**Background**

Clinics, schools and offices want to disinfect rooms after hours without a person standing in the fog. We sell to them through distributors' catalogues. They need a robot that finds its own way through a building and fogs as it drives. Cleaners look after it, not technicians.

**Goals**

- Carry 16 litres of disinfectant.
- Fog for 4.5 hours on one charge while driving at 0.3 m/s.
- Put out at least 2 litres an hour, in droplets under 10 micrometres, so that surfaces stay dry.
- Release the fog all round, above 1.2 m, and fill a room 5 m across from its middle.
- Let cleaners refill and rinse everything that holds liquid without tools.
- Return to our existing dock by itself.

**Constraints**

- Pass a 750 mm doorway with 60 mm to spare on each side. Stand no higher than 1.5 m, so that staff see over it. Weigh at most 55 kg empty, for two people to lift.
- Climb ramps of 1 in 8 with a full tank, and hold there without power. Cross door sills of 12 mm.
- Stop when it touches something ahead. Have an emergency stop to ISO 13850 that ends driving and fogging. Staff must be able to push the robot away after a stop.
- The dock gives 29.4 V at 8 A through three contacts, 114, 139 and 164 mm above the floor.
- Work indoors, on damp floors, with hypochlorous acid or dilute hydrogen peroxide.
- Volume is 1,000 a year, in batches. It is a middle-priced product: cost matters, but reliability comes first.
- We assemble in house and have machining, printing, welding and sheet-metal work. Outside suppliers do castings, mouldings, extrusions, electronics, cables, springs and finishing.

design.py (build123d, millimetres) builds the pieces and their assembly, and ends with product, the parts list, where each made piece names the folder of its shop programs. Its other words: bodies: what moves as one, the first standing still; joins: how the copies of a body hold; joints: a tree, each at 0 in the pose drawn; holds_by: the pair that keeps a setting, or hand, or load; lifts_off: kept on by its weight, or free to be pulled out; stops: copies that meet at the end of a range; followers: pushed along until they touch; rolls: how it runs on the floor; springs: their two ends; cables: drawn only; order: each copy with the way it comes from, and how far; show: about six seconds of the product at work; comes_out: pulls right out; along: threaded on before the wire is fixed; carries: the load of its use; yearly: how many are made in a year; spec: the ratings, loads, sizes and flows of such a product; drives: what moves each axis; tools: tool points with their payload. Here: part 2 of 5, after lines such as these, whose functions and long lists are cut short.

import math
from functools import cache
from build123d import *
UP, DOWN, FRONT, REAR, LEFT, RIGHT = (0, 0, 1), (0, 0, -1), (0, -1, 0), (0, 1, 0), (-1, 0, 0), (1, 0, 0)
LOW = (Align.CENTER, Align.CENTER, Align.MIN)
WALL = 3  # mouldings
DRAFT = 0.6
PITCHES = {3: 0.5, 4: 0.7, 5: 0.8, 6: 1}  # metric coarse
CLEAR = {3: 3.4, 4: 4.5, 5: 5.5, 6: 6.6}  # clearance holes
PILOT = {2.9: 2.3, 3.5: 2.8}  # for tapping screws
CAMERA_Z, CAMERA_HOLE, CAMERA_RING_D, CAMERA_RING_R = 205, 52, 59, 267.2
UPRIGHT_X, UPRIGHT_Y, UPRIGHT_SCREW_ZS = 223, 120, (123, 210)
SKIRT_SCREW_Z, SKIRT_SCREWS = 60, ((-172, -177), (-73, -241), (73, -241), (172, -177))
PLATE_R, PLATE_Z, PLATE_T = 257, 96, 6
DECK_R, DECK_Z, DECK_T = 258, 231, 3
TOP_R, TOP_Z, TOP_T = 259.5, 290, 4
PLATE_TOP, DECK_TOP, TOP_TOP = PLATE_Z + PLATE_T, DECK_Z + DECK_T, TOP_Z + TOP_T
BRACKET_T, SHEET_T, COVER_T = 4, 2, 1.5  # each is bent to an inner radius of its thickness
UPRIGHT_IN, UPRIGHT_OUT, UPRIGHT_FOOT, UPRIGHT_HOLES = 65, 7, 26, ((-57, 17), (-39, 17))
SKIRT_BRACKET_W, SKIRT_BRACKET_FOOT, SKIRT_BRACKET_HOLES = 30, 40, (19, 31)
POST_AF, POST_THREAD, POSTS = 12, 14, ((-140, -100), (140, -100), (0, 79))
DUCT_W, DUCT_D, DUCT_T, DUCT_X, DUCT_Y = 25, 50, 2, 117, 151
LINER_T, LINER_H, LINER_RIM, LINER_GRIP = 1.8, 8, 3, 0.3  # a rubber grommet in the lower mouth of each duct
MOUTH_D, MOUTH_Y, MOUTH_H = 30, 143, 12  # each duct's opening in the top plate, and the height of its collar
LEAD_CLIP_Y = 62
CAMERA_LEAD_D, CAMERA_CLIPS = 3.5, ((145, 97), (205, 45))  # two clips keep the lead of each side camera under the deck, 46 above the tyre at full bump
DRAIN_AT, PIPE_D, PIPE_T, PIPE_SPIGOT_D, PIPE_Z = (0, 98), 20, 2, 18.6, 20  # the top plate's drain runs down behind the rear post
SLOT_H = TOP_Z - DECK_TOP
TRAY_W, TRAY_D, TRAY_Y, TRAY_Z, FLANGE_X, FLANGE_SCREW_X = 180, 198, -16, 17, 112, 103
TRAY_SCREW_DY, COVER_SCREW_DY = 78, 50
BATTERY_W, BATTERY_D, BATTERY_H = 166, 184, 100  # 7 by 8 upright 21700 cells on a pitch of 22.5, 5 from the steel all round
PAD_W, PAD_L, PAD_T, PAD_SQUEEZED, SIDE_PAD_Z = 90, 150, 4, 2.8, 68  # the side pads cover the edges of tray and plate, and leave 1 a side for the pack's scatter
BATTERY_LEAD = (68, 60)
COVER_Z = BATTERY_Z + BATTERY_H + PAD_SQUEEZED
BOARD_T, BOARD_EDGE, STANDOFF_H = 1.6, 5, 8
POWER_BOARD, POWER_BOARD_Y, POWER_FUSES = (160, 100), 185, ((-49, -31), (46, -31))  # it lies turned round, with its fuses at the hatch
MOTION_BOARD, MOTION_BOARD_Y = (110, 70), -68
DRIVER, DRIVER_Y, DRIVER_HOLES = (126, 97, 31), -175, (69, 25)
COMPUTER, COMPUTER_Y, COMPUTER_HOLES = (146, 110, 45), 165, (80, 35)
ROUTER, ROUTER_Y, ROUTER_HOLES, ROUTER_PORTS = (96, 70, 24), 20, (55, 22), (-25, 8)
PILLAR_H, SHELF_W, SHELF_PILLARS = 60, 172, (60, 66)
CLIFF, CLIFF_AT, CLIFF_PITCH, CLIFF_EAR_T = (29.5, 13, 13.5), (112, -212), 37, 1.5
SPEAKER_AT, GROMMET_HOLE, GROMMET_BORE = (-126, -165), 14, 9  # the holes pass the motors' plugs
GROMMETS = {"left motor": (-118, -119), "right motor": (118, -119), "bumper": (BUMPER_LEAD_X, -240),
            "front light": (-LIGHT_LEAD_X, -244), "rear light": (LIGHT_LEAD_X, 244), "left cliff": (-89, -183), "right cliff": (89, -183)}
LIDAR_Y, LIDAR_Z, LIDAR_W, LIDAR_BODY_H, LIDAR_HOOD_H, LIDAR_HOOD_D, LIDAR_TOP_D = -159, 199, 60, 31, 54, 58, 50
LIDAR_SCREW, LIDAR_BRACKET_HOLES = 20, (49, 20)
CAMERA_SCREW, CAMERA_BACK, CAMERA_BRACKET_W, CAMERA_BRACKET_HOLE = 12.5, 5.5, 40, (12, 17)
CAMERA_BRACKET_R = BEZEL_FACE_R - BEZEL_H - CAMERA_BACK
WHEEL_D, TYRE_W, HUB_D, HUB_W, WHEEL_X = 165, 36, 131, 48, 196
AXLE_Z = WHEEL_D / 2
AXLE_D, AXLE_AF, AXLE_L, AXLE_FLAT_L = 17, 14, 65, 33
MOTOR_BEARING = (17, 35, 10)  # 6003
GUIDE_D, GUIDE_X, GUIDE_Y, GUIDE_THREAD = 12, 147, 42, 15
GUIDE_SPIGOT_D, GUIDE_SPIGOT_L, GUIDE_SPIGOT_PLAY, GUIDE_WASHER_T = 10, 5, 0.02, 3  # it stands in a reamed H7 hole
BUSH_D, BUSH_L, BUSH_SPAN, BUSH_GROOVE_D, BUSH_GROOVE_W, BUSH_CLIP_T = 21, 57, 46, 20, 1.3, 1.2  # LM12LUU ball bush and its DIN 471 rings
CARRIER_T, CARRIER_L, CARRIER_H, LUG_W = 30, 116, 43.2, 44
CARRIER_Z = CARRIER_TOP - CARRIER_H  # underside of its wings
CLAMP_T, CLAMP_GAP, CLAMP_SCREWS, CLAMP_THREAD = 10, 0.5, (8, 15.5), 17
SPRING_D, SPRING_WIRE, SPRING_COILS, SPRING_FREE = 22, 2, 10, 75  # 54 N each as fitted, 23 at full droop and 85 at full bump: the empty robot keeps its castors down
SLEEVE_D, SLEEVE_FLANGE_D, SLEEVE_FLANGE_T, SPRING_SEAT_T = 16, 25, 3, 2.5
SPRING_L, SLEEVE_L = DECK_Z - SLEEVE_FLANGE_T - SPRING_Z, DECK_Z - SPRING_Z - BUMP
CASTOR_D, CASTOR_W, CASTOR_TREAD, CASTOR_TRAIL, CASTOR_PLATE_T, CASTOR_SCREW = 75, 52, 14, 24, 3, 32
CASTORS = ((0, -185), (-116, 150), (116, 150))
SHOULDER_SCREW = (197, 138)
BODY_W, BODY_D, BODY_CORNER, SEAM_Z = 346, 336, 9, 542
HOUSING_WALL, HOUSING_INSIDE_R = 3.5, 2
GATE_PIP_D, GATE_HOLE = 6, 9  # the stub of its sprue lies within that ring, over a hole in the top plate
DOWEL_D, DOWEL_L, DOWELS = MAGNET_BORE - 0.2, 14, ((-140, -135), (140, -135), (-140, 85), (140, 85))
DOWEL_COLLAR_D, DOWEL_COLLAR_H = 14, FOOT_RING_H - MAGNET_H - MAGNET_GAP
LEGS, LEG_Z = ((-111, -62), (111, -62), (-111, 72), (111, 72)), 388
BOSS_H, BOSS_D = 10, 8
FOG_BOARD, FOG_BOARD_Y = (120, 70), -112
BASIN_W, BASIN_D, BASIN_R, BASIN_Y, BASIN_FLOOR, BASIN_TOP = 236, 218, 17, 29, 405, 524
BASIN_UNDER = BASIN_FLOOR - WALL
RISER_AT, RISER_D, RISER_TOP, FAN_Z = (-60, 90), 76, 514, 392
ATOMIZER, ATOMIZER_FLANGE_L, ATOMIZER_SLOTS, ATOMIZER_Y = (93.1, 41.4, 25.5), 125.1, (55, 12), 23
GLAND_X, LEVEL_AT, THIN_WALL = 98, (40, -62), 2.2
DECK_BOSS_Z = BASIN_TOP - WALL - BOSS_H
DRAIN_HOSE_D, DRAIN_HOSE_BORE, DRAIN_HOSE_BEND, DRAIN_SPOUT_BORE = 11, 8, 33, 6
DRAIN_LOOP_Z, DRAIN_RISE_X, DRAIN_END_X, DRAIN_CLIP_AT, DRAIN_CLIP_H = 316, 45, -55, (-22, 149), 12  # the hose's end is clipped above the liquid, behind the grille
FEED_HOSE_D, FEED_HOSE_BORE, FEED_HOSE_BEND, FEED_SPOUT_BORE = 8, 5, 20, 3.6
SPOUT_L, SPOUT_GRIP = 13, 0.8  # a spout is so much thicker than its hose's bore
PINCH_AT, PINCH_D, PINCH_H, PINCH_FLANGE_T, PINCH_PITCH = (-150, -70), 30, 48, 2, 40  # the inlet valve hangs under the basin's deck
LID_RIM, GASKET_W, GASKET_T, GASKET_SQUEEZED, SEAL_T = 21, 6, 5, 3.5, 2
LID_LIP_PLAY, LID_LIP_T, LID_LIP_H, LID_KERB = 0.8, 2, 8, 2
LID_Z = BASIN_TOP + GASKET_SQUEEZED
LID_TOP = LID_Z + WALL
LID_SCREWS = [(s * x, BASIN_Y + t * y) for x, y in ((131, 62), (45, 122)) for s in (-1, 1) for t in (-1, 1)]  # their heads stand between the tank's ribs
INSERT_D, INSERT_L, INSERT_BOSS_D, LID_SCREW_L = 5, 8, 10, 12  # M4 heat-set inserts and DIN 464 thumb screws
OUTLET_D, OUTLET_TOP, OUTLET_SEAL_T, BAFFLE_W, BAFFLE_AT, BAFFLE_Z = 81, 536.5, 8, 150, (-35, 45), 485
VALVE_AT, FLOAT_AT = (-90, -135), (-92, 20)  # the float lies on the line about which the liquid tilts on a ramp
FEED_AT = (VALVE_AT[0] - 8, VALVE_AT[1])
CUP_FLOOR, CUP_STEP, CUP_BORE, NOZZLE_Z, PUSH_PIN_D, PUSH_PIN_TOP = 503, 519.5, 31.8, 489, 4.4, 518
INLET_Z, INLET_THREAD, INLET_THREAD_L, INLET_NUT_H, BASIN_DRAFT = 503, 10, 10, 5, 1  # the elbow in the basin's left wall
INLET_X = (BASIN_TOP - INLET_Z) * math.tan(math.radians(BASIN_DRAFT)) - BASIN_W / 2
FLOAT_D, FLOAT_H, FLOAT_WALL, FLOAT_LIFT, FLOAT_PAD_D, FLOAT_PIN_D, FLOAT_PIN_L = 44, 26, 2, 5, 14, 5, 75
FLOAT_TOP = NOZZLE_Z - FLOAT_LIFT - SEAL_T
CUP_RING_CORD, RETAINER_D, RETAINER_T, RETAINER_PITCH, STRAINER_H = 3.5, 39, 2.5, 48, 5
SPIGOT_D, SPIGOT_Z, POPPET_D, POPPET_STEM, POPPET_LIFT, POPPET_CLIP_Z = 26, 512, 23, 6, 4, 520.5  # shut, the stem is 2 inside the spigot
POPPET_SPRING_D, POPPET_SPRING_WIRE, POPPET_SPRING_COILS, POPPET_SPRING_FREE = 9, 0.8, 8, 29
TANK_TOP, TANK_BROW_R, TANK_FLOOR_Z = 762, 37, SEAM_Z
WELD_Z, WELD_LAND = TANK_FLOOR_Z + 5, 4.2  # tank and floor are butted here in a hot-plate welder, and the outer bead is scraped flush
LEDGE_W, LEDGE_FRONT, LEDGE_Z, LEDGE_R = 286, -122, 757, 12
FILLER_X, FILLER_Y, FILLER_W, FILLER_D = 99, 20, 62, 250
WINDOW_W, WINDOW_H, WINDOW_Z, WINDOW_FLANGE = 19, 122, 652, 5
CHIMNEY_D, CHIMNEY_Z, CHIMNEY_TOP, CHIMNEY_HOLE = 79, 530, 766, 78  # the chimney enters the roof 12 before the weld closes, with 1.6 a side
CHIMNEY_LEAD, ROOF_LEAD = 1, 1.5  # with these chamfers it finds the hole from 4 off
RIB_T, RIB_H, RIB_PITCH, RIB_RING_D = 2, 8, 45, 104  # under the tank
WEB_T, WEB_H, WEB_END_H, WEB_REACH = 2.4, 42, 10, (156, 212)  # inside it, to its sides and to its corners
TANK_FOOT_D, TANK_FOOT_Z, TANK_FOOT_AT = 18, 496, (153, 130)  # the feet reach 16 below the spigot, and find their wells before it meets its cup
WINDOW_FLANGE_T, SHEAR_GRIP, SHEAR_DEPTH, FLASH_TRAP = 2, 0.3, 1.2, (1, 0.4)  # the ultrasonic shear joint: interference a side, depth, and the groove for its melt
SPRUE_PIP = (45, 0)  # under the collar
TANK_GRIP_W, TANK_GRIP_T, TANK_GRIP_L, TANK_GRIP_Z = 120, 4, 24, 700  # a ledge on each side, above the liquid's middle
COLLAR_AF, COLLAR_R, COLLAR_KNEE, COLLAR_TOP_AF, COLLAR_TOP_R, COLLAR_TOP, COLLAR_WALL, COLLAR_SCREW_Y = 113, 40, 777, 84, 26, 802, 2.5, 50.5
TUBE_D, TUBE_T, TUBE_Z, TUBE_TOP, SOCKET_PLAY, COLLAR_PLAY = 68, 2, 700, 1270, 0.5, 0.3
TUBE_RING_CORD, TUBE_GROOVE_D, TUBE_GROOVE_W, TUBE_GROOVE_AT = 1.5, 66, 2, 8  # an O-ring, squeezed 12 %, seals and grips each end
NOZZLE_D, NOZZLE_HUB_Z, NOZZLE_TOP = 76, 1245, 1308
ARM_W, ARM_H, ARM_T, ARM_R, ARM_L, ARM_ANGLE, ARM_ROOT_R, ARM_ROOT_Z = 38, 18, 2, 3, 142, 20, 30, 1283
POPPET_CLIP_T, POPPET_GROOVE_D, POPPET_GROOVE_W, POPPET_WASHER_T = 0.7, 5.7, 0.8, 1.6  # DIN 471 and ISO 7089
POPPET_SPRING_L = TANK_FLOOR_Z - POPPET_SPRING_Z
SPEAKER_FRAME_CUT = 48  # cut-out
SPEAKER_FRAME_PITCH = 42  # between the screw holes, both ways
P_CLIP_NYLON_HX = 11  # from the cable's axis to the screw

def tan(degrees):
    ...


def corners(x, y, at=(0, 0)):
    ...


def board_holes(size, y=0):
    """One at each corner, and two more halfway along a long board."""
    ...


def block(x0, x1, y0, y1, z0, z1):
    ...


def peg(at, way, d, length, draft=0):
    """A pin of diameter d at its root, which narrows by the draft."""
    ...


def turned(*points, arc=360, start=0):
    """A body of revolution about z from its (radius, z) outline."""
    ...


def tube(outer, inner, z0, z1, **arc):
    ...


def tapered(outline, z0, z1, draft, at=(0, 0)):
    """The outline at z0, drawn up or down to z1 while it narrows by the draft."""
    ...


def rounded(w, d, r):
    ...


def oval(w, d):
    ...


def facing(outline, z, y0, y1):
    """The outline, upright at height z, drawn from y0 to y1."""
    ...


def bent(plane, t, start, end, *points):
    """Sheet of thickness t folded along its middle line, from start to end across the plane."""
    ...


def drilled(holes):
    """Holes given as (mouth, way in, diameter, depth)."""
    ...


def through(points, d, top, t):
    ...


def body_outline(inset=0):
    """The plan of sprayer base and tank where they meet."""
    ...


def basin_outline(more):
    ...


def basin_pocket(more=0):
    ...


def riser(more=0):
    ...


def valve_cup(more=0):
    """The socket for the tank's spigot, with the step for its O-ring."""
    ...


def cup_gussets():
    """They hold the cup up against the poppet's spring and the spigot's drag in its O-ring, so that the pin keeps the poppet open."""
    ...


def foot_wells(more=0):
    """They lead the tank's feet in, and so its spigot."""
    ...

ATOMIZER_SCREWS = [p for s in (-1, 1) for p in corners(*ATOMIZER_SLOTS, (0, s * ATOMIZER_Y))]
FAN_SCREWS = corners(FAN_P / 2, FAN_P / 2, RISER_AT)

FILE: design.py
FLOAT_PIN_Z = FLOAT_TOP - FLOAT_WALL - FLOAT_PIN_L
RETAINER_SCREWS = [(VALVE_AT[0] + s * RETAINER_PITCH / 2, VALVE_AT[1]) for s in (-1, 1)]
PINCH_SCREWS = [(PINCH_AT[0], PINCH_AT[1] + s * PINCH_PITCH / 2) for s in (-1, 1)]
SPOUTS = [((*DRAIN_AT, BASIN_FLOOR), DRAIN_HOSE_BORE + SPOUT_GRIP, DRAIN_SPOUT_BORE), ((*FEED_AT, CUP_FLOOR), FEED_HOSE_BORE + SPOUT_GRIP, FEED_SPOUT_BORE)]  # mouth, outside, bore
INLET_PLACE = Pos(INLET_X, FLOAT_AT[1], INLET_Z) * Rot(0, -BASIN_DRAFT, 0)
INLET_HOLE = (tuple((INLET_PLACE * Pos(-WALL, 0, 0)).position), tuple(Plane(INLET_PLACE).x_dir), INLET_THREAD + 0.2, WALL + 1)


@cache
def basin_moulding():
    deck = BASIN_TOP - WALL
    with BuildPart() as basin:
        with BuildSketch(Plane.XY.offset(deck)):  # the deck keeps drips off the electrics
            add(body_outline(HOUSING_WALL + 0.8))
        extrude(amount=WALL)
        add([basin_pocket(WALL), cup_gussets()])
        add(basin_pocket(), mode=Mode.SUBTRACT)
        add(riser(WALL).split(Plane.XY.offset(BASIN_UNDER), Keep.TOP))
        add(peg((*RISER_AT, BASIN_UNDER), DOWN, RISER_D + 5.6, BASIN_UNDER - FAN_Z, 1))
        add(riser(), mode=Mode.SUBTRACT)
        add([peg((x, y, BASIN_FLOOR), UP, BOSS_D, BOSS_H, 1) for x, y in ATOMIZER_SCREWS] + [peg((*FLOAT_AT, BASIN_FLOOR), UP, 10.5, 15, 1)])
        add([peg((x, y, BASIN_UNDER), DOWN, BOSS_D, BASIN_UNDER - FAN_Z, 1) for x, y in FAN_SCREWS])
        add([peg((x, y, BASIN_UNDER), DOWN, BOSS_D + 1, BASIN_UNDER - LEG_Z, 1) for x, y in LEGS])
        for points, d in ((LID_SCREWS, INSERT_BOSS_D), (PINCH_SCREWS + [DRAIN_CLIP_AT], BOSS_D), (RETAINER_SCREWS, BOSS_D - 1)):
            add([peg((x, y, deck), DOWN, d, BOSS_H, 1) for x, y in points])
        add([valve_cup(WALL), *foot_wells(THIN_WALL), *[peg(at, DOWN, d, WALL + SPOUT_L, DRAFT) for at, d, _ in SPOUTS]])
        add([valve_cup(), *[peg(at, DOWN, bore, WALL + SPOUT_L, DRAFT) for at, _, bore in SPOUTS]], mode=Mode.SUBTRACT)
        add(peg((*VALVE_AT, CUP_FLOOR), UP, PUSH_PIN_D, PUSH_PIN_TOP - CUP_FLOOR, 1))  # lifts the tank's poppet
        add(drilled(through(ATOMIZER_SCREWS, PILOT[3.5], BASIN_FLOOR + BOSS_H, BOSS_H) + through(LID_SCREWS, INSERT_D, BASIN_TOP, BOSS_H) + through(RETAINER_SCREWS, PILOT[2.9], BASIN_TOP, BOSS_H)), mode=Mode.SUBTRACT)
        add([peg((x, y, DECK_BOSS_Z), UP, PILOT[3.5], BOSS_H) for x, y in PINCH_SCREWS + [DRAIN_CLIP_AT]], mode=Mode.SUBTRACT)
        add([peg((x, y, FAN_Z), UP, PILOT[3.5], BASIN_UNDER - FAN_Z) for x, y in FAN_SCREWS] + [peg((x, y, LEG_Z), UP, PILOT[3.5], BASIN_UNDER - LEG_Z) for x, y in LEGS], mode=Mode.SUBTRACT)
        add([peg((*FLOAT_AT, FLOAT_PIN_Z), UP, FLOAT_PIN_D - 0.08, 15), *foot_wells()], mode=Mode.SUBTRACT)
        add(drilled(through([(GLAND_X, s * ATOMIZER_Y) for s in (-1, 1)], 12.2, BASIN_FLOOR, WALL) + through([LEVEL_AT], 8.2, BASIN_FLOOR, WALL)), mode=Mode.SUBTRACT)
    return basin.part


def make_basin():
    with BuildPart() as basin:
        add(basin_moulding())
        add(INLET_PLACE * peg((1, 0, 0), LEFT, INLET_HOLE[2], WALL + 2), mode=Mode.SUBTRACT)
    return basin.part


def make_basin_lid():
    with BuildPart() as lid:
        with BuildSketch(Plane.XY.offset(LID_Z)):
            with Locations((0, BASIN_Y)):
                add(basin_outline(LID_RIM))
        extrude(amount=WALL)
        add(tapered(basin_outline(-LID_LIP_PLAY), LID_Z, LID_Z - LID_LIP_H, 1, (0, BASIN_Y))  # the lip that carries the gasket and enters the basin
            - tapered(basin_outline(-LID_LIP_PLAY - LID_LIP_T + 0.2), LID_Z - LID_LIP_H, LID_Z, 1, (0, BASIN_Y)))
        add([peg((x, y, LID_Z), DOWN, BOSS_D, GASKET_SQUEEZED, 2) for x, y in LID_SCREWS])  # these set the gasket's squeeze
        add([peg((x, y, LID_TOP), DOWN, CLEAR[4] + 0.2, LID_TOP - BASIN_TOP, DRAFT) for x, y in LID_SCREWS], mode=Mode.SUBTRACT)
        add(tapered(basin_outline(LID_RIM), LID_TOP, LID_TOP + LID_KERB, 1, (0, BASIN_Y))  # the kerb stiffens the rim, and keeps drips on the lid
            - tapered(basin_outline(LID_RIM - LID_KERB), LID_TOP + LID_KERB, LID_TOP, 1, (0, BASIN_Y)))
        add(peg((0, 0, LID_TOP), UP, OUTLET_D + 6, OUTLET_TOP - LID_TOP, 1))
        add(tapered(rounded(BAFFLE_W, 2.8, 1.2), LID_Z, BAFFLE_Z, DRAFT, BAFFLE_AT))  # turns the air down over the liquid
        add(peg((0, 0, OUTLET_TOP), DOWN, OUTLET_D, OUTLET_TOP - LID_Z, 1), mode=Mode.SUBTRACT)
    return lid.part


def make_lid_gasket():
    with BuildPart() as gasket:
        with BuildSketch():
            add(basin_outline(GASKET_W - 1))
            add(basin_outline(-1), mode=Mode.SUBTRACT)  # stretched over the lid's lip
        extrude(amount=GASKET_T)
    return gasket.part


def make_retainer():
    """Closes the groove of the cup's O-ring, so that the ring stays when the tank is lifted."""
    bore = SPIGOT_D / 2 + 0.6
    with BuildPart() as retainer:
        add(tapered(oval(RETAINER_PITCH + 10, RETAINER_D), 0, RETAINER_T, 2))
        add(turned((0, 0), (bore, 0), (bore + 0.05, 1), (bore + 1.5, RETAINER_T), (0, RETAINER_T)), mode=Mode.SUBTRACT)
        add([peg((s * RETAINER_PITCH / 2, 0, 0), UP, 3.2, RETAINER_T, -1) for s in (-1, 1)], mode=Mode.SUBTRACT)
    return retainer.part


def flat_ring(outer, inner, t):
    with BuildPart() as ring:
        with BuildSketch():
            Circle(outer / 2)
            if inner:
                Circle(inner / 2, mode=Mode.SUBTRACT)
        extrude(amount=t)
    return ring.part


def make_outlet_seal():
    return flat_ring(OUTLET_D + 13, CHIMNEY_D - 2.6, OUTLET_SEAL_T)  # stretched over the chimney


def make_float():
    """A bell that traps its air; the origin is on its top, where the pad lies."""
    with BuildPart() as bell:
        add(peg((0, 0, -FLOAT_H), UP, FLOAT_D, FLOAT_H, 1))
        add(peg((0, 0, -FLOAT_H), UP, FLOAT_D - 2 * FLOAT_WALL, FLOAT_H - FLOAT_WALL, 1), mode=Mode.SUBTRACT)
        add([peg((0, 0, -FLOAT_H), UP, FLOAT_PIN_D + 3.6, FLOAT_H - 1, -DRAFT), peg((0, 0, 0), UP, FLOAT_PAD_D + 2.5, SEAL_T - 0.6)])
        add([peg((0, 0, -FLOAT_WALL), DOWN, FLOAT_PIN_D + 0.3, FLOAT_H, -0.5), peg((0, 0, 0), UP, FLOAT_PAD_D - 0.6, SEAL_T)], mode=Mode.SUBTRACT)
    return bell.part


def make_float_pad():
    return flat_ring(FLOAT_PAD_D, 0, SEAL_T)


DOWEL_THREAD = [((0, 0, 0), DOWN, 5, DOWEL_L)]


def make_dowel():
    with BuildPart() as dowel:
        add([peg((0, 0, 0), DOWN, DOWEL_D, DOWEL_L), peg((0, 0, 0), DOWN, DOWEL_COLLAR_D, DOWEL_COLLAR_H)])
        chamfer(dowel.edges().sort_by(Axis.Z)[0], 1.5)
        add(drilled(DOWEL_THREAD), mode=Mode.SUBTRACT)
    return dowel.part


# ---------------------------------------------------------------- tank, mast and nozzle


def ledge(inset=0):
    """The sunken top that the two covers lie in; it runs out at the back."""
    return tapered(rounded(LEDGE_W + 2 * inset + 0.6, BODY_D + 2 * inset, LEDGE_R + inset), TANK_TOP + 1, LEDGE_Z - inset, 3, (0, LEDGE_FRONT + BODY_D / 2))


@cache
def tank_body(inset=0):
    with BuildSketch() as plan:
        Rectangle(BODY_W - 2 * inset, BODY_D - 2 * inset)
    with BuildPart() as body:
        add(tapered(plan.sketch, SEAM_Z, TANK_TOP - inset, DRAFT))
        fillet(body.edges().filter_by(Axis.X).group_by(Axis.Z)[-1].sort_by(Axis.Y)[0], TANK_BROW_R - inset)
        sides = body.faces().sort_by(Axis.X)
        chamfer([e for side in (sides[0], sides[-1]) for e in side.edges() if e.center().Z > SEAM_Z + 1], BODY_CORNER - 0.6 * inset)
        add(ledge(inset), mode=Mode.SUBTRACT)
    return body.part


def window_slot():
    with BuildSketch() as slot:
        SlotOverall(WINDOW_H, WINDOW_W, rotation=90)
    return facing(slot.sketch, WINDOW_Z, 10 - BODY_D / 2, -BODY_D)


def tank_grips():
    """The ledges that the tank is lifted by. Their roots lie within its walls, and slides in the mould free them sideways."""
    grip = tapered(oval(TANK_GRIP_W, TANK_GRIP_T), 0, TANK_GRIP_L, 1)
    grip = grip.fillet(1, grip.edges().group_by(Axis.Z)[-1])
    return [grip.moved(Location(Plane((s * (BODY_W / 2 - WALL), 0, TANK_GRIP_Z), x_dir=REAR, z_dir=(s, 0, 0)))) for s in (-1, 1)]


def make_tank():
    with BuildPart() as tank:
        add(tank_body())
        add([tank_body(WALL), window_slot()], mode=Mode.SUBTRACT)
        add(tank_grips())
        split(bisect_by=Plane.XY.offset(WELD_Z), keep=Keep.TOP)
        with BuildSketch(Plane.XY.offset(LEDGE_Z)):
            with Locations((-FILLER_X, FILLER_Y), (FILLER_X, FILLER_Y)):
                RectangleRounded(FILLER_W, FILLER_D, 12)
            Circle(CHIMNEY_HOLE / 2)
            with Locations((0, -COLLAR_SCREW_Y), (0, COLLAR_SCREW_Y)):
                Circle(2)
        extrude(amount=-WALL, mode=Mode.SUBTRACT)
        add(peg((0, 0, LEDGE_Z - WALL), UP, CHIMNEY_HOLE + 2 * ROOF_LEAD, ROOF_LEAD, 45), mode=Mode.SUBTRACT)
        add(peg((*SPRUE_PIP, LEDGE_Z), UP, 5.6, TANK_TOP - LEDGE_Z, 2))
    return tank.part


def chimney(inset=0):
    """The fog's way up through the tank."""
    root, top = (CHIMNEY_Z, TUBE_Z - WALL) if inset else (TANK_FLOOR_Z, CHIMNEY_TOP)
    with BuildPart() as body:
        add(peg((0, 0, root), UP, CHIMNEY_D - 2 * inset, top - root, 0.55))
        if not inset:
            chamfer(body.edges().sort_by(Axis.Z)[-1], CHIMNEY_LEAD)
    return body.part


def tube_socket(stop, mouth):
    """The mist tube's seat: the bore of the ledge that stops it, the slip fit with its draft, and a lead-in for the O-ring."""
    out, seat, bore = math.copysign(1, mouth - stop), (TUBE_D + SOCKET_PLAY) / 2, TUBE_D / 2 - TUBE_T - 0.5
    wide = seat + abs(mouth - stop) * tan(0.55)
    return turned((0, stop - out * WALL), (bore, stop - out * WALL), (bore, stop), (seat, stop), (wide, mouth - out * 2), (wide + 0.7, mouth), (0, mouth))


def floor_ribs():
    """A grid that keeps the floor flat under the liquid. It ends in the step that locates the tank, and in a ring round the outlet's seal."""
    step, low = HOUSING_WALL + 0.8, TANK_FLOOR_Z - RIB_H
    with BuildPart() as ribs:
        for k in range(6):
            at = (k - 2.5) * RIB_PITCH
            add(tapered(rounded(RIB_T, BODY_D - 2 * step - RIB_T, 0.5), TANK_FLOOR_Z, low, DRAFT, (at, 0)))
            add(tapered(rounded(BODY_W - 2 * step - RIB_T, RIB_T, 0.5), TANK_FLOOR_Z, low, DRAFT, (0, at)))
        add(tapered(body_outline(step), TANK_FLOOR_Z, low, 2) - tapered(body_outline(step + RIB_T), low, TANK_FLOOR_Z, 2))
        add(peg((0, 0, TANK_FLOOR_Z), DOWN, RIB_RING_D + 2 * RIB_T, RIB_H, DRAFT))
        add(peg((0, 0, TANK_FLOOR_Z), DOWN, RIB_RING_D, RIB_H, -DRAFT), mode=Mode.SUBTRACT)
    return ribs.part


def floor_webs():
    """Eight deep webs from the chimney carry the liquid's weight out to the rim, and damp its sloshing. It runs round their ends."""
    top, root = TANK_FLOOR_Z + WALL, CHIMNEY_D / 2 - 2
    with BuildPart() as webs:
        for k in range(8):
            reach = WEB_REACH[k % 2]
            add(tapered(rounded(reach - root, WEB_T, 0.8), top, top + WEB_H, DRAFT, ((reach + root) / 2, 0)).rotate(Axis.Z, 45 * k))
        edge = max(WEB_REACH) + 1
        add(turned((0, top), (edge, top), (edge, top + WEB_END_H), (CHIMNEY_D, top + WEB_H), (0, top + WEB_H), start=20), mode=Mode.INTERSECT)
    return webs.part


def make_tank_floor():
    top, spigot = TANK_FLOOR_Z + WALL, SPIGOT_D / 2
    with BuildPart() as floor:
        add(tapered(body_outline(), TANK_FLOOR_Z, WELD_Z, DRAFT))  # its edge stands on the housing's rim
        add(tapered(body_outline(WELD_LAND), WELD_Z, top, 10), mode=Mode.SUBTRACT)  # the land is wider than the tank's wall, for their scatter
        for x, y in corners(*TANK_FOOT_AT):
            add(peg((x, y, TANK_FLOOR_Z), DOWN, TANK_FOOT_D, TANK_FLOOR_Z - TANK_FOOT_Z, DRAFT))
            add(peg((x, y, TANK_FLOOR_Z), DOWN, TANK_FOOT_D - 5, TANK_FLOOR_Z - TANK_FOOT_Z, -DRAFT), mode=Mode.SUBTRACT)
        add([floor_ribs(), floor_webs(), chimney(), peg((0, 0, TANK_FLOOR_Z), DOWN, CHIMNEY_D, TANK_FLOOR_Z - CHIMNEY_Z, 1)])
        add(turned((0, SPIGOT_Z), (spigot - 1, SPIGOT_Z), (spigot, SPIGOT_Z + 2.5), (spigot + 0.3, TANK_FLOOR_Z), (0, TANK_FLOOR_Z)).translate((*VALVE_AT, 0)))
        add([chimney(WALL), tube_socket(TUBE_Z, CHIMNEY_TOP), peg((*VALVE_AT, SPIGOT_Z), UP, SPIGOT_D - 4.5, TANK_FLOOR_Z - SPIGOT_Z, 1)], mode=Mode.SUBTRACT)
        with BuildSketch(Plane.XY.offset(TANK_FLOOR_Z)):  # the poppet's guide and the four holes that it shuts
            with Locations(VALVE_AT):
                Circle(POPPET_STEM / 2 + 0.2)
                with PolarLocations(7.5, 4):
                    Circle(1.75)
        extrude(amount=WALL, mode=Mode.SUBTRACT)
    return floor.part


def window_outline(more):
    return oval(WINDOW_H + 2 * more, WINDOW_W + 2 * more).rotate(Axis.Z, 90)


def make_window():
    """As it is once welded in from inside: its shear band is one with the wall of the slot, and its flange is the stop."""
    with BuildPart() as window:
        extrude(window_outline(WINDOW_FLANGE), amount=-WINDOW_FLANGE_T)
        extrude(window_outline(0), amount=SHEAR_DEPTH + SHEAR_GRIP)
        extrude(window_outline(-0.15), amount=WALL - 0.3)  # the pilot, which finds the slot before the band bears
        add(tapered(window_outline(-2.5), -WINDOW_FLANGE_T, 0, 2), mode=Mode.SUBTRACT)
    return window.part


def window_moulding():
    """Before welding: the band is larger than the slot and starts at 45 degrees, and the flash trap is empty."""
    with BuildPart() as window:
        add(make_window())
        extrude(window_outline(SHEAR_GRIP), amount=SHEAR_DEPTH)
        add(tapered(window_outline(SHEAR_GRIP), SHEAR_DEPTH, SHEAR_DEPTH + SHEAR_GRIP, 45))
        with BuildSketch():
            add(window_outline(SHEAR_GRIP + FLASH_TRAP[0]))
            add(window_outline(SHEAR_GRIP), mode=Mode.SUBTRACT)
        extrude(amount=-FLASH_TRAP[1], mode=Mode.SUBTRACT)
    return window.part


POPPET_HEAD = TANK_FLOOR_Z + WALL + POPPET_LIFT + SEAL_T - PUSH_PIN_TOP  # above the stem's end
POPPET_GROOVE = POPPET_CLIP_Z - PUSH_PIN_TOP


def make_poppet():
    with BuildPart() as poppet:
        add([peg((0, 0, 0), UP, POPPET_STEM, POPPET_HEAD), peg((0, 0, POPPET_HEAD), UP, POPPET_D, 3)])
        chamfer(poppet.edges().sort_by(Axis.Z)[0], 0.5)
        add(tube(POPPET_STEM + 1, POPPET_GROOVE_D, POPPET_GROOVE, POPPET_GROOVE + POPPET_GROOVE_W), mode=Mode.SUBTRACT)  # for a DIN 471 ring
    return poppet.part


def make_poppet_seal():
    return flat_ring(POPPET_D, POPPET_STEM - 0.6, SEAL_T)


def make_poppet_spring():
    return flat_ring(POPPET_SPRING_D, POPPET_SPRING_D - 2 * POPPET_SPRING_WIRE, POPPET_SPRING_L)


def hexagon(across, radius):
    with BuildSketch() as outline:
        RegularPolygon(across / 2, 6, major_radius=False, rotation=30)
        fillet(outline.vertices(), radius)
    return outline.sketch


def tank_cover(side):
    length = BODY_D / 2 + 1.5 - LEDGE_FRONT - 1  # its rear edge overhangs, for the fingers
    with BuildPart() as cover:
        with BuildSketch(Plane.XY.offset(LEDGE_Z)):
            with Locations((0, LEDGE_FRONT + 1 + length / 2)):
                RectangleRounded(LEDGE_W - 1.4, length, LEDGE_R)
            with Locations((0.3, 0)):
                Rectangle(400, 400, align=(Align.MAX, Align.CENTER), mode=Mode.SUBTRACT)
            add(hexagon(COLLAR_AF + 1.2, COLLAR_R + 0.6), mode=Mode.SUBTRACT)
        extrude(amount=WALL)
        at = (FILLER_X, FILLER_Y)  # the rim that drops into the filling hole
        add(tapered(rounded(FILLER_W - 0.8, FILLER_D - 0.8, 12), LEDGE_Z, LEDGE_Z - 9, 2, at) - tapered(rounded(FILLER_W - 4.2, FILLER_D - 4.2, 10), LEDGE_Z - 9, LEDGE_Z, 2, at))
        if side < 0:
            mirror(about=Plane.YZ, mode=Mode.REPLACE)
    return cover.part


def make_left_cover():
    return tank_cover(-1)


def make_right_cover():
    return tank_cover(1)


@cache
def collar_body(inset=0):
    with BuildPart() as body:
        for z, across, radius in ((LEDGE_Z, COLLAR_AF, COLLAR_R), (COLLAR_KNEE - inset / 3, COLLAR_AF - 0.8, COLLAR_R), (COLLAR_TOP - inset, COLLAR_TOP_AF + 0.8 * inset, COLLAR_TOP_R)):
            with BuildSketch(Plane.XY.offset(z)):
                add(hexagon(across - 2 * inset, radius - inset))
        loft(ruled=True)
    return body.part


COLLAR_GUIDE_Z, COLLAR_THROAT_Z = COLLAR_TOP - 14, COLLAR_TOP - 1.5


def make_collar():
    bore = TUBE_D / 2 + COLLAR_PLAY
    with BuildPart() as collar:
        add(collar_body())
        add(collar_body(COLLAR_WALL), mode=Mode.SUBTRACT)
        add(peg((0, 0, COLLAR_GUIDE_Z), UP, TUBE_D + 5, COLLAR_TOP - COLLAR_GUIDE_Z - 1, -0.8))  # steadies the tube above its socket
        for s in (-1, 1):
            add(peg((0, s * COLLAR_SCREW_Y, LEDGE_Z), UP, 7, 40, -DRAFT) & collar_body(COLLAR_WALL / 2))
            add(peg((0, s * COLLAR_SCREW_Y, LEDGE_Z), UP, PILOT[3.5] + 0.1, 26, DRAFT), mode=Mode.SUBTRACT)
        add(turned((0, COLLAR_GUIDE_Z), (bore + 0.15, COLLAR_GUIDE_Z), (bore, COLLAR_THROAT_Z), (bore + 0.6, COLLAR_TOP), (0, COLLAR_TOP)), mode=Mode.SUBTRACT)
    return collar.part


TUBE_L = TUBE_TOP - TUBE_Z
TUBE_GROOVES = (TUBE_GROOVE_AT, TUBE_L - TUBE_GROOVE_AT)


def make_mist_tube():
    with BuildPart() as pipe:
        add(tube(TUBE_D, TUBE_D - 2 * TUBE_T, 0, TUBE_L))
        chamfer(pipe.edges().filter_by(GeomType.CIRCLE).group_by(SortBy.RADIUS)[-1], 0.8)
        add([tube(TUBE_D + 1, TUBE_GROOVE_D, z - TUBE_GROOVE_W / 2, z + TUBE_GROOVE_W / 2) for z in TUBE_GROOVES], mode=Mode.SUBTRACT)
    return pipe.part


ARM_PLACES = [Rot(0, 0, turn) * Pos(ARM_ROOT_R, 0, ARM_ROOT_Z) * Rot(0, -ARM_ANGLE, 0) for turn in (0, 90, 180, 270)]
NOZZLE_CAP_SPAN = 2 * (ARM_ROOT_R + ARM_L * math.cos(math.radians(ARM_ANGLE)) - 0.4)


def nozzle_arm(inset, length):
    """A flat duct along x; its sides fall away from the middle as draft."""
    y, z = ARM_W / 2 - inset, ARM_H / 2 - inset
    with BuildPart() as arm:
        with BuildSketch(Plane.YZ.offset(-6)) as section:
            Polygon((y, 0), (y - z * tan(1), z), (z * tan(1) - y, z), (-y, 0), (z * tan(1) - y, -z), (y - z * tan(1), -z), align=None)
            fillet([corner for corner in section.vertices() if abs(corner.Y) > 1], ARM_R - inset)
        extrude(amount=length + 6)
    return arm.part


@cache
def nozzle_form(inset=0, length=ARM_L):
    """The hub and its four arms, less inset. The hub's wall is half as thick again as theirs."""
    r, foot, top = NOZZLE_D / 2 - 1.5 * inset, TUBE_TOP + 1.5 * inset if inset else NOZZLE_HUB_Z, NOZZLE_TOP - 1.5 * inset
    with BuildPart() as form:
        add(turned((0, foot), (r - (ARM_ROOT_Z - foot) * tan(DRAFT), foot), (r, ARM_ROOT_Z), (r - (top - ARM_ROOT_Z) * tan(DRAFT), top), (0, top), start=45))
        fillet(form.edges().sort_by(Axis.Z)[-1], 1.5)
        add([place * nozzle_arm(inset, length) for place in ARM_PLACES])
    return form.part


def above_nozzle_seam():
    """The nozzle's two mouldings meet along the middle of the arms."""
    with BuildPart() as room:
        add(block(-250, 250, -250, 250, NOZZLE_HUB_Z, NOZZLE_TOP + 100))
        for place in ARM_PLACES:
            split(bisect_by=Plane(place), keep=Keep.TOP)
    return room.part


@cache
def hollow_nozzle():
    with BuildPart() as nozzle:
        add(nozzle_form())
        add([nozzle_form(ARM_T, ARM_L + 1), tube_socket(TUBE_TOP, NOZZLE_HUB_Z)], mode=Mode.SUBTRACT)
    return nozzle.part


def make_nozzle_body():
    with BuildPart() as body:
        add(hollow_nozzle())
        add(above_nozzle_seam(), mode=Mode.SUBTRACT)
    return body.part


def make_nozzle_cap():
    with BuildPart() as cap:
        add(hollow_nozzle())
        add(above_nozzle_seam(), mode=Mode.INTERSECT)
        with Locations((0, 0, NOZZLE_HUB_Z)):  # a small flat at each tip takes the gate
            Box(NOZZLE_CAP_SPAN, NOZZLE_CAP_SPAN, 100, align=LOW, mode=Mode.INTERSECT)
    return cap.part


# ---------------------------------------------------------------- frame

GUIDES = corners(GUIDE_X, GUIDE_Y)
UPRIGHT_SCREWS = [p for dx, dy in UPRIGHT_HOLES for p in corners(UPRIGHT_X + dx, UPRIGHT_Y - dy)]
SKIRT_BRACKET_SCREWS = [(x, y + dy) for x, y in SKIRT_SCREWS for dy in SKIRT_BRACKET_HOLES]
CASTOR_SCREWS = [p for at in CASTORS for p in corners(CASTOR_SCREW, CASTOR_SCREW, at)]
TRAY_SCREWS, COVER_SCREWS = (corners(FLANGE_SCREW_X, dy, (0, TRAY_Y)) for dy in (TRAY_SCREW_DY, COVER_SCREW_DY))
DRIVER_SCREWS, COMPUTER_SCREWS = corners(*DRIVER_HOLES, (0, DRIVER_Y)), corners(*COMPUTER_HOLES, (0, COMPUTER_Y))

ROUTER_SCREWS, PILLARS = corners(*ROUTER_HOLES, (0, ROUTER_Y)), corners(*SHELF_PILLARS, (0, COMPUTER_Y))
SPEAKER_SCREWS = corners(SPEAKER_FRAME_PITCH / 2, SPEAKER_FRAME_PITCH / 2, SPEAKER_AT)
LIDAR_BRACKET_SCREWS = corners(*LIDAR_BRACKET_HOLES, (0, LIDAR_Y))
CAMERA_PLACES = [Rot(0, 0, turn) * Pos(0, -CAMERA_BRACKET_R, CAMERA_Z) for turn in (0, 90, 270)]
CAMERA_BRACKET_SCREWS = [tuple((place * Pos(s * CAMERA_BRACKET_HOLE[0], CAMERA_BRACKET_HOLE[1])).position)[:2] for place in CAMERA_PLACES for s in (-1, 1)]
LEAD_CLIPS = ((DUCT_X, LEAD_CLIP_Y), *CAMERA_CLIPS)
LEAD_CLIP_SCREWS = [(s * (x - P_CLIP_NYLON_HX), y) for x, y in LEAD_CLIPS for s in (-1, 1)]
POWER_BOARD_SCREWS, MOTION_BOARD_SCREWS = board_holes(POWER_BOARD, POWER_BOARD_Y), board_holes(MOTION_BOARD, MOTION_BOARD_Y)
COVER_STANDOFFS = MOTION_BOARD_SCREWS + ROUTER_SCREWS
CLIFF_SCREWS = [(s * CLIFF_AT[0] + t * CLIFF_PITCH / 2, CLIFF_AT[1]) for s in (-1, 1) for t in (-1, 1)]

PLATE_THREADS = (through(CASTOR_SCREWS + SKIRT_BRACKET_SCREWS + TRAY_SCREWS + COVER_SCREWS, 5, PLATE_TOP, PLATE_T)
                 + through(DRIVER_SCREWS + COMPUTER_SCREWS, 4, PLATE_TOP, PLATE_T) + through(SPEAKER_SCREWS + CLIFF_SCREWS, 3, PLATE_TOP, PLATE_T))
PLATE_REAMED = through(GUIDES, GUIDE_SPIGOT_D, PLATE_TOP, PLATE_T)


def round_holes(*groups):
    with BuildSketch() as holes:
        for points, d in groups:
            with Locations(*points):
                Circle(d / 2)
    return holes.sketch


def duct_holes(depth, y):
    with BuildSketch() as holes:
        with Locations((-DUCT_X, y), (DUCT_X, y)):
            RectangleRounded(DUCT_W - 2 * DUCT_T, depth, 2)
    return holes.sketch


def make_main_plate():
    with BuildPart() as plate:
        with BuildSketch(Plane.XY.offset(PLATE_Z)) as outline:
            Circle(PLATE_R)
            with Locations((0, TRAY_Y)):
                RectangleRounded(TRAY_W - 2 * SHEET_T + 1, TRAY_D - 2 * SHEET_T + 1, 4, mode=Mode.SUBTRACT)
            for s in (-1, 1):
                with Locations((s * WHEEL_X, 0)):
                    RectangleRounded(HUB_W + 10, WHEEL_D + 11, 8, mode=Mode.SUBTRACT)
                with Locations((s * (GUIDE_X - 3), 0)):  # for the carrier's lug and the motor's lead
                    RectangleRounded(62, LUG_W + 6, 6, mode=Mode.SUBTRACT)
            add(round_holes((UPRIGHT_SCREWS + PILLARS, CLEAR[4]), ([DRAIN_AT], PIPE_D + 1), (GROMMETS.values(), GROMMET_HOLE), ([SPEAKER_AT], SPEAKER_FRAME_CUT)), mode=Mode.SUBTRACT)
        extrude(amount=PLATE_T)
        add(drilled(PLATE_THREADS + PLATE_REAMED), mode=Mode.SUBTRACT)
    return plate.part


DECK_THREADS = through(LIDAR_BRACKET_SCREWS + CAMERA_BRACKET_SCREWS, 3, DECK_TOP, DECK_T)


def make_deck():
    with BuildPart() as deck:
        with BuildSketch(Plane.XY.offset(DECK_Z)):
            Circle(DECK_R)
            add(round_holes((UPRIGHT_SCREWS + LEAD_CLIP_SCREWS, CLEAR[4]), (GUIDES + list(POSTS), CLEAR[6]), ([(0, LIDAR_Y)], LIDAR_HOOD_D + 1), ([DRAIN_AT], PIPE_D + 1)), mode=Mode.SUBTRACT)
            add(duct_holes(DUCT_D - 2 * DUCT_T, DUCT_Y), mode=Mode.SUBTRACT)
        extrude(amount=DECK_T)
        add(drilled(DECK_THREADS), mode=Mode.SUBTRACT)
    return deck.part


def make_top_plate():
    with BuildPart() as plate:
        with BuildSketch(Plane.XY.offset(TOP_Z)):
            Circle(TOP_R)
            add(round_holes((POSTS, CLEAR[6]), (DOWELS, DOWEL_D + 0.8), (corners(*SHOULDER_SCREW), CLEAR[4]), ([DRAIN_AT], PIPE_SPIGOT_D + 0.2), ([(0, 0)], GATE_HOLE)), mode=Mode.SUBTRACT)
            add(duct_holes(MOUTH_D, MOUTH_Y), mode=Mode.SUBTRACT)
        extrude(amount=TOP_T)
    return plate.part


PIPE_L = TOP_TOP - PIPE_Z


def make_drain_pipe():
    """Sealed flush into the top plate: it leads what is splashed on the plate while filling past the electrics."""
    r, bore, spigot, shoulder = PIPE_D / 2, PIPE_D / 2 - PIPE_T, PIPE_SPIGOT_D / 2, PIPE_L - TOP_T
    with BuildPart() as pipe:
        add(turned((bore, 0), (r - 1, 0), (r, 1), (r, shoulder), (spigot, shoulder), (spigot, PIPE_L - 0.3), (spigot - 0.3, PIPE_L), (bore, PIPE_L)))
    return pipe.part


UPRIGHT_H = DECK_Z - PLATE_TOP
UPRIGHT_THREADS = ([((x, y, s * UPRIGHT_H / 2), (0, 0, -s), 4, BRACKET_T) for x, y in UPRIGHT_HOLES for s in (-1, 1)]
                   + [((0, 0, z - PLATE_TOP - UPRIGHT_H / 2), REAR, 4, BRACKET_T) for z in UPRIGHT_SCREW_ZS])


def make_upright():
    y, z = BRACKET_T / 2, (UPRIGHT_H - BRACKET_T) / 2
    with BuildPart() as upright:
        add(bent(Plane.YZ, BRACKET_T, -UPRIGHT_IN, UPRIGHT_OUT, (UPRIGHT_FOOT, -z), (y, -z), (y, z), (UPRIGHT_FOOT, z)))
        add(facing(rounded(36, 76, 10), 0, -1, BRACKET_T + 1).translate((-32, 0, 0)), mode=Mode.SUBTRACT)
        add(drilled(UPRIGHT_THREADS), mode=Mode.SUBTRACT)
    return upright.part


SKIRT_BRACKET_THREADS = [((0, 0, 0), REAR, 4, BRACKET_T)]


def make_skirt_bracket():
    y, top = BRACKET_T / 2, PLATE_Z - SKIRT_SCREW_Z
    with BuildPart() as bracket:
        add(bent(Plane.YZ, BRACKET_T, -SKIRT_BRACKET_W / 2, SKIRT_BRACKET_W / 2, (y, -10), (y, top - y), (SKIRT_BRACKET_FOOT, top - y)))
        add(drilled(SKIRT_BRACKET_THREADS + through([(0, y) for y in SKIRT_BRACKET_HOLES], CLEAR[5], top, BRACKET_T)), mode=Mode.SUBTRACT)
    return bracket.part


def hat(t, half, flange, z_middle, z_flanges, y0, y1):
    """A hat section along y: its middle at one height, its two flanges at another."""
    return bent(Plane.XZ, t, -y1, -y0, (-flange, z_flanges), (-half, z_flanges), (-half, z_middle), (half, z_middle), (half, z_flanges), (flange, z_flanges))


def make_battery_tray():
    t, front, rear = SHEET_T, TRAY_Y - TRAY_D / 2, TRAY_Y + TRAY_D / 2
    floor, top = TRAY_Z + t / 2, PLATE_Z - 20
    with BuildPart() as tray:
        add(hat(t, (TRAY_W - t) / 2, FLANGE_X, floor, PLATE_Z - t / 2, front + 2 * t, rear - 2 * t))
        add(bent(Plane.YZ, t, 8 - TRAY_W / 2, TRAY_W / 2 - 8, (front + t / 2, top), (front + t / 2, floor), (rear - t / 2, floor), (rear - t / 2, top)))
        add(drilled(through(TRAY_SCREWS + COVER_SCREWS, CLEAR[5], PLATE_Z, t)), mode=Mode.SUBTRACT)
        add([peg((s * 60, front, TRAY_Z + 12), REAR, 6, TRAY_D) for s in (-1, 1)], mode=Mode.SUBTRACT)  # drain holes
    return tray.part


def make_battery_cover():
    t = COVER_T
    with BuildPart() as cover:
        add(hat(t, TRAY_W / 2, FLANGE_X, COVER_Z + t / 2, PLATE_TOP + t / 2, TRAY_Y - BATTERY_D / 2, TRAY_Y + BATTERY_D / 2))
        add(drilled(through(TRAY_SCREWS + COVER_SCREWS, CLEAR[5], PLATE_TOP + t, t)), mode=Mode.SUBTRACT)
        add(drilled(through(COVER_STANDOFFS, 4.2, COVER_Z + t, t) + through([BATTERY_LEAD], 20, COVER_Z + t, t)), mode=Mode.SUBTRACT)
    return cover.part


def make_battery_pad():
    with BuildPart() as pad:
        with BuildSketch():
            RectangleRounded(PAD_W, PAD_L, 8)
        extrude(amount=PAD_T)
    return pad.part


SHELF_Z = PLATE_TOP + PILLAR_H
SHELF_TOP, POWER_BOARD_Z = SHELF_Z + SHEET_T, SHELF_Z + STANDOFF_H


def make_shelf():
    with BuildPart() as shelf:
        with BuildSketch(Plane.XY.offset(SHELF_Z)):
            with Locations((0, COMPUTER_Y)):
                RectangleRounded(SHELF_W, 2 * SHELF_PILLARS[1] + 16, 8)
            with Locations((0, POWER_BOARD_Y)):
                with GridLocations(18, 0, 8, 1):  # the computer's warm air rises through these
                    SlotOverall(70, 8, rotation=90, mode=Mode.SUBTRACT)
            with Locations(DRAIN_AT):
                RectangleRounded(PIPE_D + 60, PIPE_D + 30, 8, mode=Mode.SUBTRACT)
            add(round_holes((PILLARS, CLEAR[4]), (POWER_BOARD_SCREWS, 4.2)), mode=Mode.SUBTRACT)
        extrude(amount=SHEET_T)
    return shelf.part


def make_lidar_bracket():
    t = SHEET_T
    with BuildPart() as bracket:
        add(hat(t, LIDAR_W / 2 + 5, LIDAR_BRACKET_HOLES[0] + 8, -t / 2, DECK_Z - LIDAR_Z - t / 2, -LIDAR_W / 2, LIDAR_W / 2))
        add(drilled(through(corners(LIDAR_SCREW, LIDAR_SCREW), CLEAR[3], 0, t) + through(corners(*LIDAR_BRACKET_HOLES), CLEAR[3], DECK_Z - LIDAR_Z, t)), mode=Mode.SUBTRACT)
    return bracket.part


def make_camera_bracket():
    t, top = SHEET_T, DECK_Z - CAMERA_Z
    x, y = CAMERA_BRACKET_HOLE
    with BuildPart() as bracket:
        add(bent(Plane.YZ, t, -CAMERA_BRACKET_W / 2, CAMERA_BRACKET_W / 2, (t / 2, -19), (t / 2, top - t / 2), (y + 8, top - t / 2)))
        add([peg((u, 0, v), REAR, 3.2, t) for u, v in corners(CAMERA_SCREW, CAMERA_SCREW)] + [peg((0, 0, 0), REAR, 16, t)], mode=Mode.SUBTRACT)
        add(drilled(through([(-x, y), (x, y)], CLEAR[3], top, t)), mode=Mode.SUBTRACT)
    return bracket.part


def end_threads(length, depth):
    return [((0, 0, 0), UP, 6, depth), ((0, 0, length), DOWN, 6, depth)]


def tapped(holes):
    """Blind tapped holes, each with its tap drill three pitches deeper."""
    return drilled(holes) + [peg(at, way, d - PITCHES[d], depth + 3 * PITCHES[d]) for at, way, d, depth in holes]


def make_post():
    with BuildPart() as post:
        with BuildSketch():
            RegularPolygon(POST_AF / 2, 6, major_radius=False)
        extrude(amount=SLOT_H)
        add(tapped(end_threads(SLOT_H, POST_THREAD)), mode=Mode.SUBTRACT)
    return post.part


def make_duct():
    with BuildPart() as duct:
        with BuildSketch():
            RectangleRounded(DUCT_W, DUCT_D, 2 * DUCT_T)
            RectangleRounded(DUCT_W - 2 * DUCT_T, DUCT_D - 2 * DUCT_T, DUCT_T, mode=Mode.SUBTRACT)
        extrude(amount=SLOT_H)
    return duct.part


def duct_liner(depth, height):
    """Lines the steel edge that the sprayer's leads are drawn over; it is larger than its hole by LINER_GRIP a side."""
    def outline(more):
        return rounded(DUCT_W - 2 * DUCT_T + 2 * more, depth + 2 * more, DUCT_T + max(more, -1))
    with BuildPart() as liner:
        add([tapered(outline(LINER_RIM), 0, height, 3), tapered(outline(LINER_GRIP), 0, -LINER_H, DRAFT)])
        add(tapered(outline(LINER_GRIP - LINER_T + height * tan(DRAFT)), height, -LINER_H, DRAFT), mode=Mode.SUBTRACT)
    return liner.part


def make_duct_grommet():
    return duct_liner(DUCT_D - 2 * DUCT_T, LINER_T)


def make_duct_collar():
    """It stands above what is spilt on the top plate."""
    return duct_liner(MOUTH_D, MOUTH_H)


def bare_board(size, pegs=()):
    with BuildPart() as board:
        with BuildSketch():
            RectangleRounded(*size, 3)
            with Locations(*board_holes(size)):
                Circle(1.6, mode=Mode.SUBTRACT)
            for at in pegs:  # these locate the fuse holders
                with Locations(at):
                    Circle(1.2, mode=Mode.SUBTRACT)
        extrude(amount=BOARD_T)
    return board.part


def make_power_board():
    return bare_board(POWER_BOARD, POWER_FUSES)


def make_motion_board():
    return bare_board(MOTION_BOARD)


def make_fog_board():
    return bare_board(FOG_BOARD)


# ---------------------------------------------------------------- suspension

LUG_Z, WING_Z = CLAMP_GAP - AXLE_AF / 2, CARRIER_Z - AXLE_Z  # the carrier's origin is on the axle
CARRIER_THREADS = [((x, y, LUG_Z), UP, 6, CLAMP_THREAD) for x, y in corners(*CLAMP_SCREWS)]
AXLE_SLOT_W, CARRIER_R, BUSH_LEAD = AXLE_D + 0.1, 6, 0.4


def make_carrier():
    with BuildPart() as carrier:
        add(block(-CARRIER_T / 2, CARRIER_T / 2, -CARRIER_L / 2, CARRIER_L / 2, WING_Z, WING_Z + CARRIER_H))
        fillet(carrier.edges().filter_by(Axis.Z), CARRIER_R)
        add(block(-CARRIER_T / 2, CARRIER_T / 2, -LUG_W / 2, LUG_W / 2, LUG_Z, WING_Z))
        add(block(-CARRIER_T, CARRIER_T, -AXLE_SLOT_W / 2, AXLE_SLOT_W / 2, LUG_Z, AXLE_AF / 2), mode=Mode.SUBTRACT)  # takes the axle's flats
        add(tapped(CARRIER_THREADS), mode=Mode.SUBTRACT)
        with Locations((0, -GUIDE_Y, WING_Z + CARRIER_H), (0, GUIDE_Y, WING_Z + CARRIER_H)):
            CounterSinkHole(BUSH_D / 2, BUSH_D / 2 + BUSH_LEAD, CARRIER_H, 90)  # H7, for the ball bushes
    return carrier.part


def make_axle_clamp():
    with BuildPart() as clamp:
        with BuildSketch():
            RectangleRounded(CARRIER_T + 3.5, LUG_W + 10, 5)
            add(round_holes((corners(*CLAMP_SCREWS), 7.2)), mode=Mode.SUBTRACT)
        extrude(amount=CLAMP_T)
    return clamp.part


def make_guide():
    with BuildPart() as guide:
        add([peg((0, 0, 0), UP, GUIDE_SPIGOT_D - GUIDE_SPIGOT_PLAY, GUIDE_SPIGOT_L), peg((0, 0, GUIDE_SPIGOT_L), UP, GUIDE_D, UPRIGHT_H)])
        ends = guide.edges().filter_by(GeomType.CIRCLE).sort_by(Axis.Z)
        chamfer([ends[0], ends[-1]], 0.5)
        add(tapped(end_threads(GUIDE_SPIGOT_L + UPRIGHT_H, GUIDE_THREAD)), mode=Mode.SUBTRACT)
    return guide.part


def make_spring():
    return flat_ring(SPRING_D, SPRING_D - 2 * SPRING_WIRE, SPRING_L)


def make_stop_sleeve():
    """Seats and guides the spring; its end is the bump stop."""
    with BuildPart() as sleeve:
        add([peg((0, 0, 0), UP, SLEEVE_FLANGE_D, SLEEVE_FLANGE_T), peg((0, 0, SLEEVE_L), DOWN, SLEEVE_D, SLEEVE_L, -0.55)])
        chamfer(sleeve.edges().sort_by(Axis.Z)[-1], 0.5)
        add(peg((0, 0, SLEEVE_L), DOWN, GUIDE_D + 0.3, SLEEVE_L, -0.55), mode=Mode.SUBTRACT)
    return sleeve.part


# ---------------------------------------------------------------- bought: hub motor (axis z, outboard is +z

HUB_R, HUB_HALF, HUB_INSIDE, MAGNET_R = HUB_D / 2, HUB_W / 2, HUB_W / 2 - 4, 60
BEARING_BORE, BEARING_OD, BEARING_W = MOTOR_BEARING
BEARING_Z, STACK_HALF, STATOR_R, STATOR_SLOTS, MOTOR_POLES = HUB_INSIDE - BEARING_W, 11, 54.5, 27, 30


def make_motor_axle():
    r = AXLE_D / 2
    with BuildPart() as axle:
        add(turned((0, -AXLE_L), (r - 0.8, -AXLE_L), (r, 0.8 - AXLE_L), (r, -BEARING_Z), (11, -BEARING_Z), (11, -2), (33, -2), (33, -STACK_HALF), (36, -STACK_HALF), (36, STACK_HALF),
                   (33, STACK_HALF), (33, 2), (11, 2), (11, BEARING_Z), (r, BEARING_Z), (r, HUB_INSIDE), (0, HUB_INSIDE)))
        add([block(-r, r, s * AXLE_AF / 2, s * AXLE_D, -AXLE_L, AXLE_FLAT_L - AXLE_L) for s in (-1, 1)], mode=Mode.SUBTRACT)
        add([peg((0, 0, -AXLE_L), UP, 7, AXLE_L - 3), peg((0, 0, -6), REAR, 6, 12)], mode=Mode.SUBTRACT)  # the cable's way
    return axle.part


def make_motor_stator():
    with BuildPart() as stator:
        with BuildSketch():
            Circle(STATOR_R)
            Circle(36, mode=Mode.SUBTRACT)
            with PolarLocations(STATOR_R, STATOR_SLOTS):
                Rectangle(8, 2.5, mode=Mode.SUBTRACT)
        extrude(amount=STACK_HALF, both=True)
    return stator.part


def make_motor_windings():
    with BuildPart() as coils:
        add(turned((38, 0), (52, 0), (52, 4), (50, 6), (40, 6), (38, 4)))
        with PolarLocations(45, STATOR_SLOTS):
            add(block(-8, 8, -0.6, 0.6, 1.5, 6), mode=Mode.SUBTRACT)
    return coils.part


def make_motor_encoder():
    """The board with the Hall sensors and the encoder's reader."""
    with BuildPart() as encoder:
        add([tube(64, 40, -3.6, -2), block(25.6, 31, -6, 6, -14, -3.6)])
    return encoder.part


def make_motor_encoder_ring():
    return tube(50, 44, -BEARING_Z - 4, -BEARING_Z)


def make_motor_brake_coil():
    return turned((12, 2), (32.5, 2), (32.5, 14), (23, 14), (23, BEARING_Z - 0.5), (12, BEARING_Z - 0.5))


def make_motor_brake_armature():
    return tube(72, 46, 14, HUB_INSIDE - 2.7)


def make_motor_brake_lining():
    return tube(72, 48, HUB_INSIDE - 2.5, HUB_INSIDE)


def make_motor_bearing_inner():
    return flat_ring(22.8, BEARING_BORE, BEARING_W)


def make_motor_bearing_outer():
    with BuildPart() as ring:  # with its balls and seals
        add(turned((11.5, 0.3), (15, 0.3), (15, 0), (BEARING_OD / 2, 0), (BEARING_OD / 2, BEARING_W), (15, BEARING_W), (15, BEARING_W - 0.3), (11.5, BEARING_W - 0.3)))
    return ring.part


def make_motor_magnets():
    with BuildPart() as ring:
        with BuildSketch():
            Circle(MAGNET_R)
            Circle(STATOR_R + 0.6, mode=Mode.SUBTRACT)
            with PolarLocations(STATOR_R + 0.6, MOTOR_POLES):
                Rectangle(5, 1, mode=Mode.SUBTRACT)
        extrude(amount=STACK_HALF + 1, both=True)
    return ring.part


def motor_wall(bore):
    """The outline of a side wall with its bearing seat."""
    return [(22, HUB_INSIDE), (22, BEARING_Z), (BEARING_OD / 2, BEARING_Z), (BEARING_OD / 2, HUB_INSIDE), (14, HUB_INSIDE), (14, HUB_INSIDE + 1.5),
            (bore, HUB_INSIDE + 1.5), (bore, HUB_HALF), (HUB_R - 1.5, HUB_HALF), (HUB_R, HUB_HALF - 1.5)]


def make_motor_hub():
    return turned(*motor_wall(0), (HUB_R, -HUB_INSIDE), (MAGNET_R, -HUB_INSIDE), (MAGNET_R, HUB_INSIDE))


def make_motor_cover():
    with BuildPart() as cover:
        add(turned(*[(r, -z) for r, z in motor_wall(AXLE_D / 2 + 0.3) + [(HUB_R, HUB_INSIDE)]]))
        with PolarLocations(HUB_R - 5.5, 6):  # the heads of its screws
            add(peg((0, 0, -HUB_HALF), DOWN, 6, 1.5, 20))
    return cover.part


def make_tyre():
    with BuildPart() as tyre:
        add(tube(WHEEL_D, HUB_D, -TYRE_W / 2, TYRE_W / 2))
        fillet(tyre.edges().filter_by(GeomType.CIRCLE).group_by(SortBy.RADIUS)[-1], 2.5)
    return tyre.part


# ---------------------------------------------------------------- bought: castor (origin on its plate, wheels trail to +y)

CASTOR_AXLE = CASTOR_D / 2 - PLATE_Z
CASTOR_WHEEL_X = (CASTOR_W - CASTOR_TREAD) / 2


def make_castor_plate():
    with BuildPart() as plate:
        with BuildSketch():
            RectangleRounded(2 * CASTOR_SCREW + 14, 2 * CASTOR_SCREW + 14, 6)
            add(round_holes((corners(CASTOR_SCREW, CASTOR_SCREW), CLEAR[5])), mode=Mode.SUBTRACT)
        extrude(amount=-CASTOR_PLATE_T)
        add([peg((0, 0, 0), DOWN, 48, 10), peg((0, 0, 0), DOWN, 10, 36)])  # ball race and king pin
    return plate.part


def make_castor_fork():
    half = CASTOR_W / 2 - CASTOR_TREAD - 0.3
    with BuildPart() as fork:
        with BuildSketch(Plane.YZ):
            with Locations((CASTOR_TRAIL, CASTOR_AXLE)):
                Circle(28)
            Polygon((-12, -12), (-12, -40), (0, CASTOR_AXLE - 10), (CASTOR_TRAIL + 15, -38), (18, -12), align=None)
        extrude(amount=half, both=True)
        add([peg((0, 0, -10.1), DOWN, 48, 6), peg((1 - CASTOR_W / 2, CASTOR_TRAIL, CASTOR_AXLE), RIGHT, 8, CASTOR_W - 2)])
        add(peg((0, 0, 0), DOWN, 10.1, 36.2), mode=Mode.SUBTRACT)
    return fork.part


def make_castor_wheel():
    with BuildPart() as wheel:
        add(tube(CASTOR_D, 8.1, -CASTOR_TREAD / 2, CASTOR_TREAD / 2))
        fillet(wheel.edges().filter_by(GeomType.CIRCLE).group_by(SortBy.RADIUS)[-1], 4)
        add([tube(58, 20, s * CASTOR_TREAD / 2, s * (CASTOR_TREAD / 2 - 2)) for s in (-1, 1)], mode=Mode.SUBTRACT)
    return wheel.part


# ---------------------------------------------------------------- bought: sensors, cased units and lights

LIDAR_THREADS = [((x, y, 0), UP, 3, 6) for x, y in corners(LIDAR_SCREW, LIDAR_SCREW)]
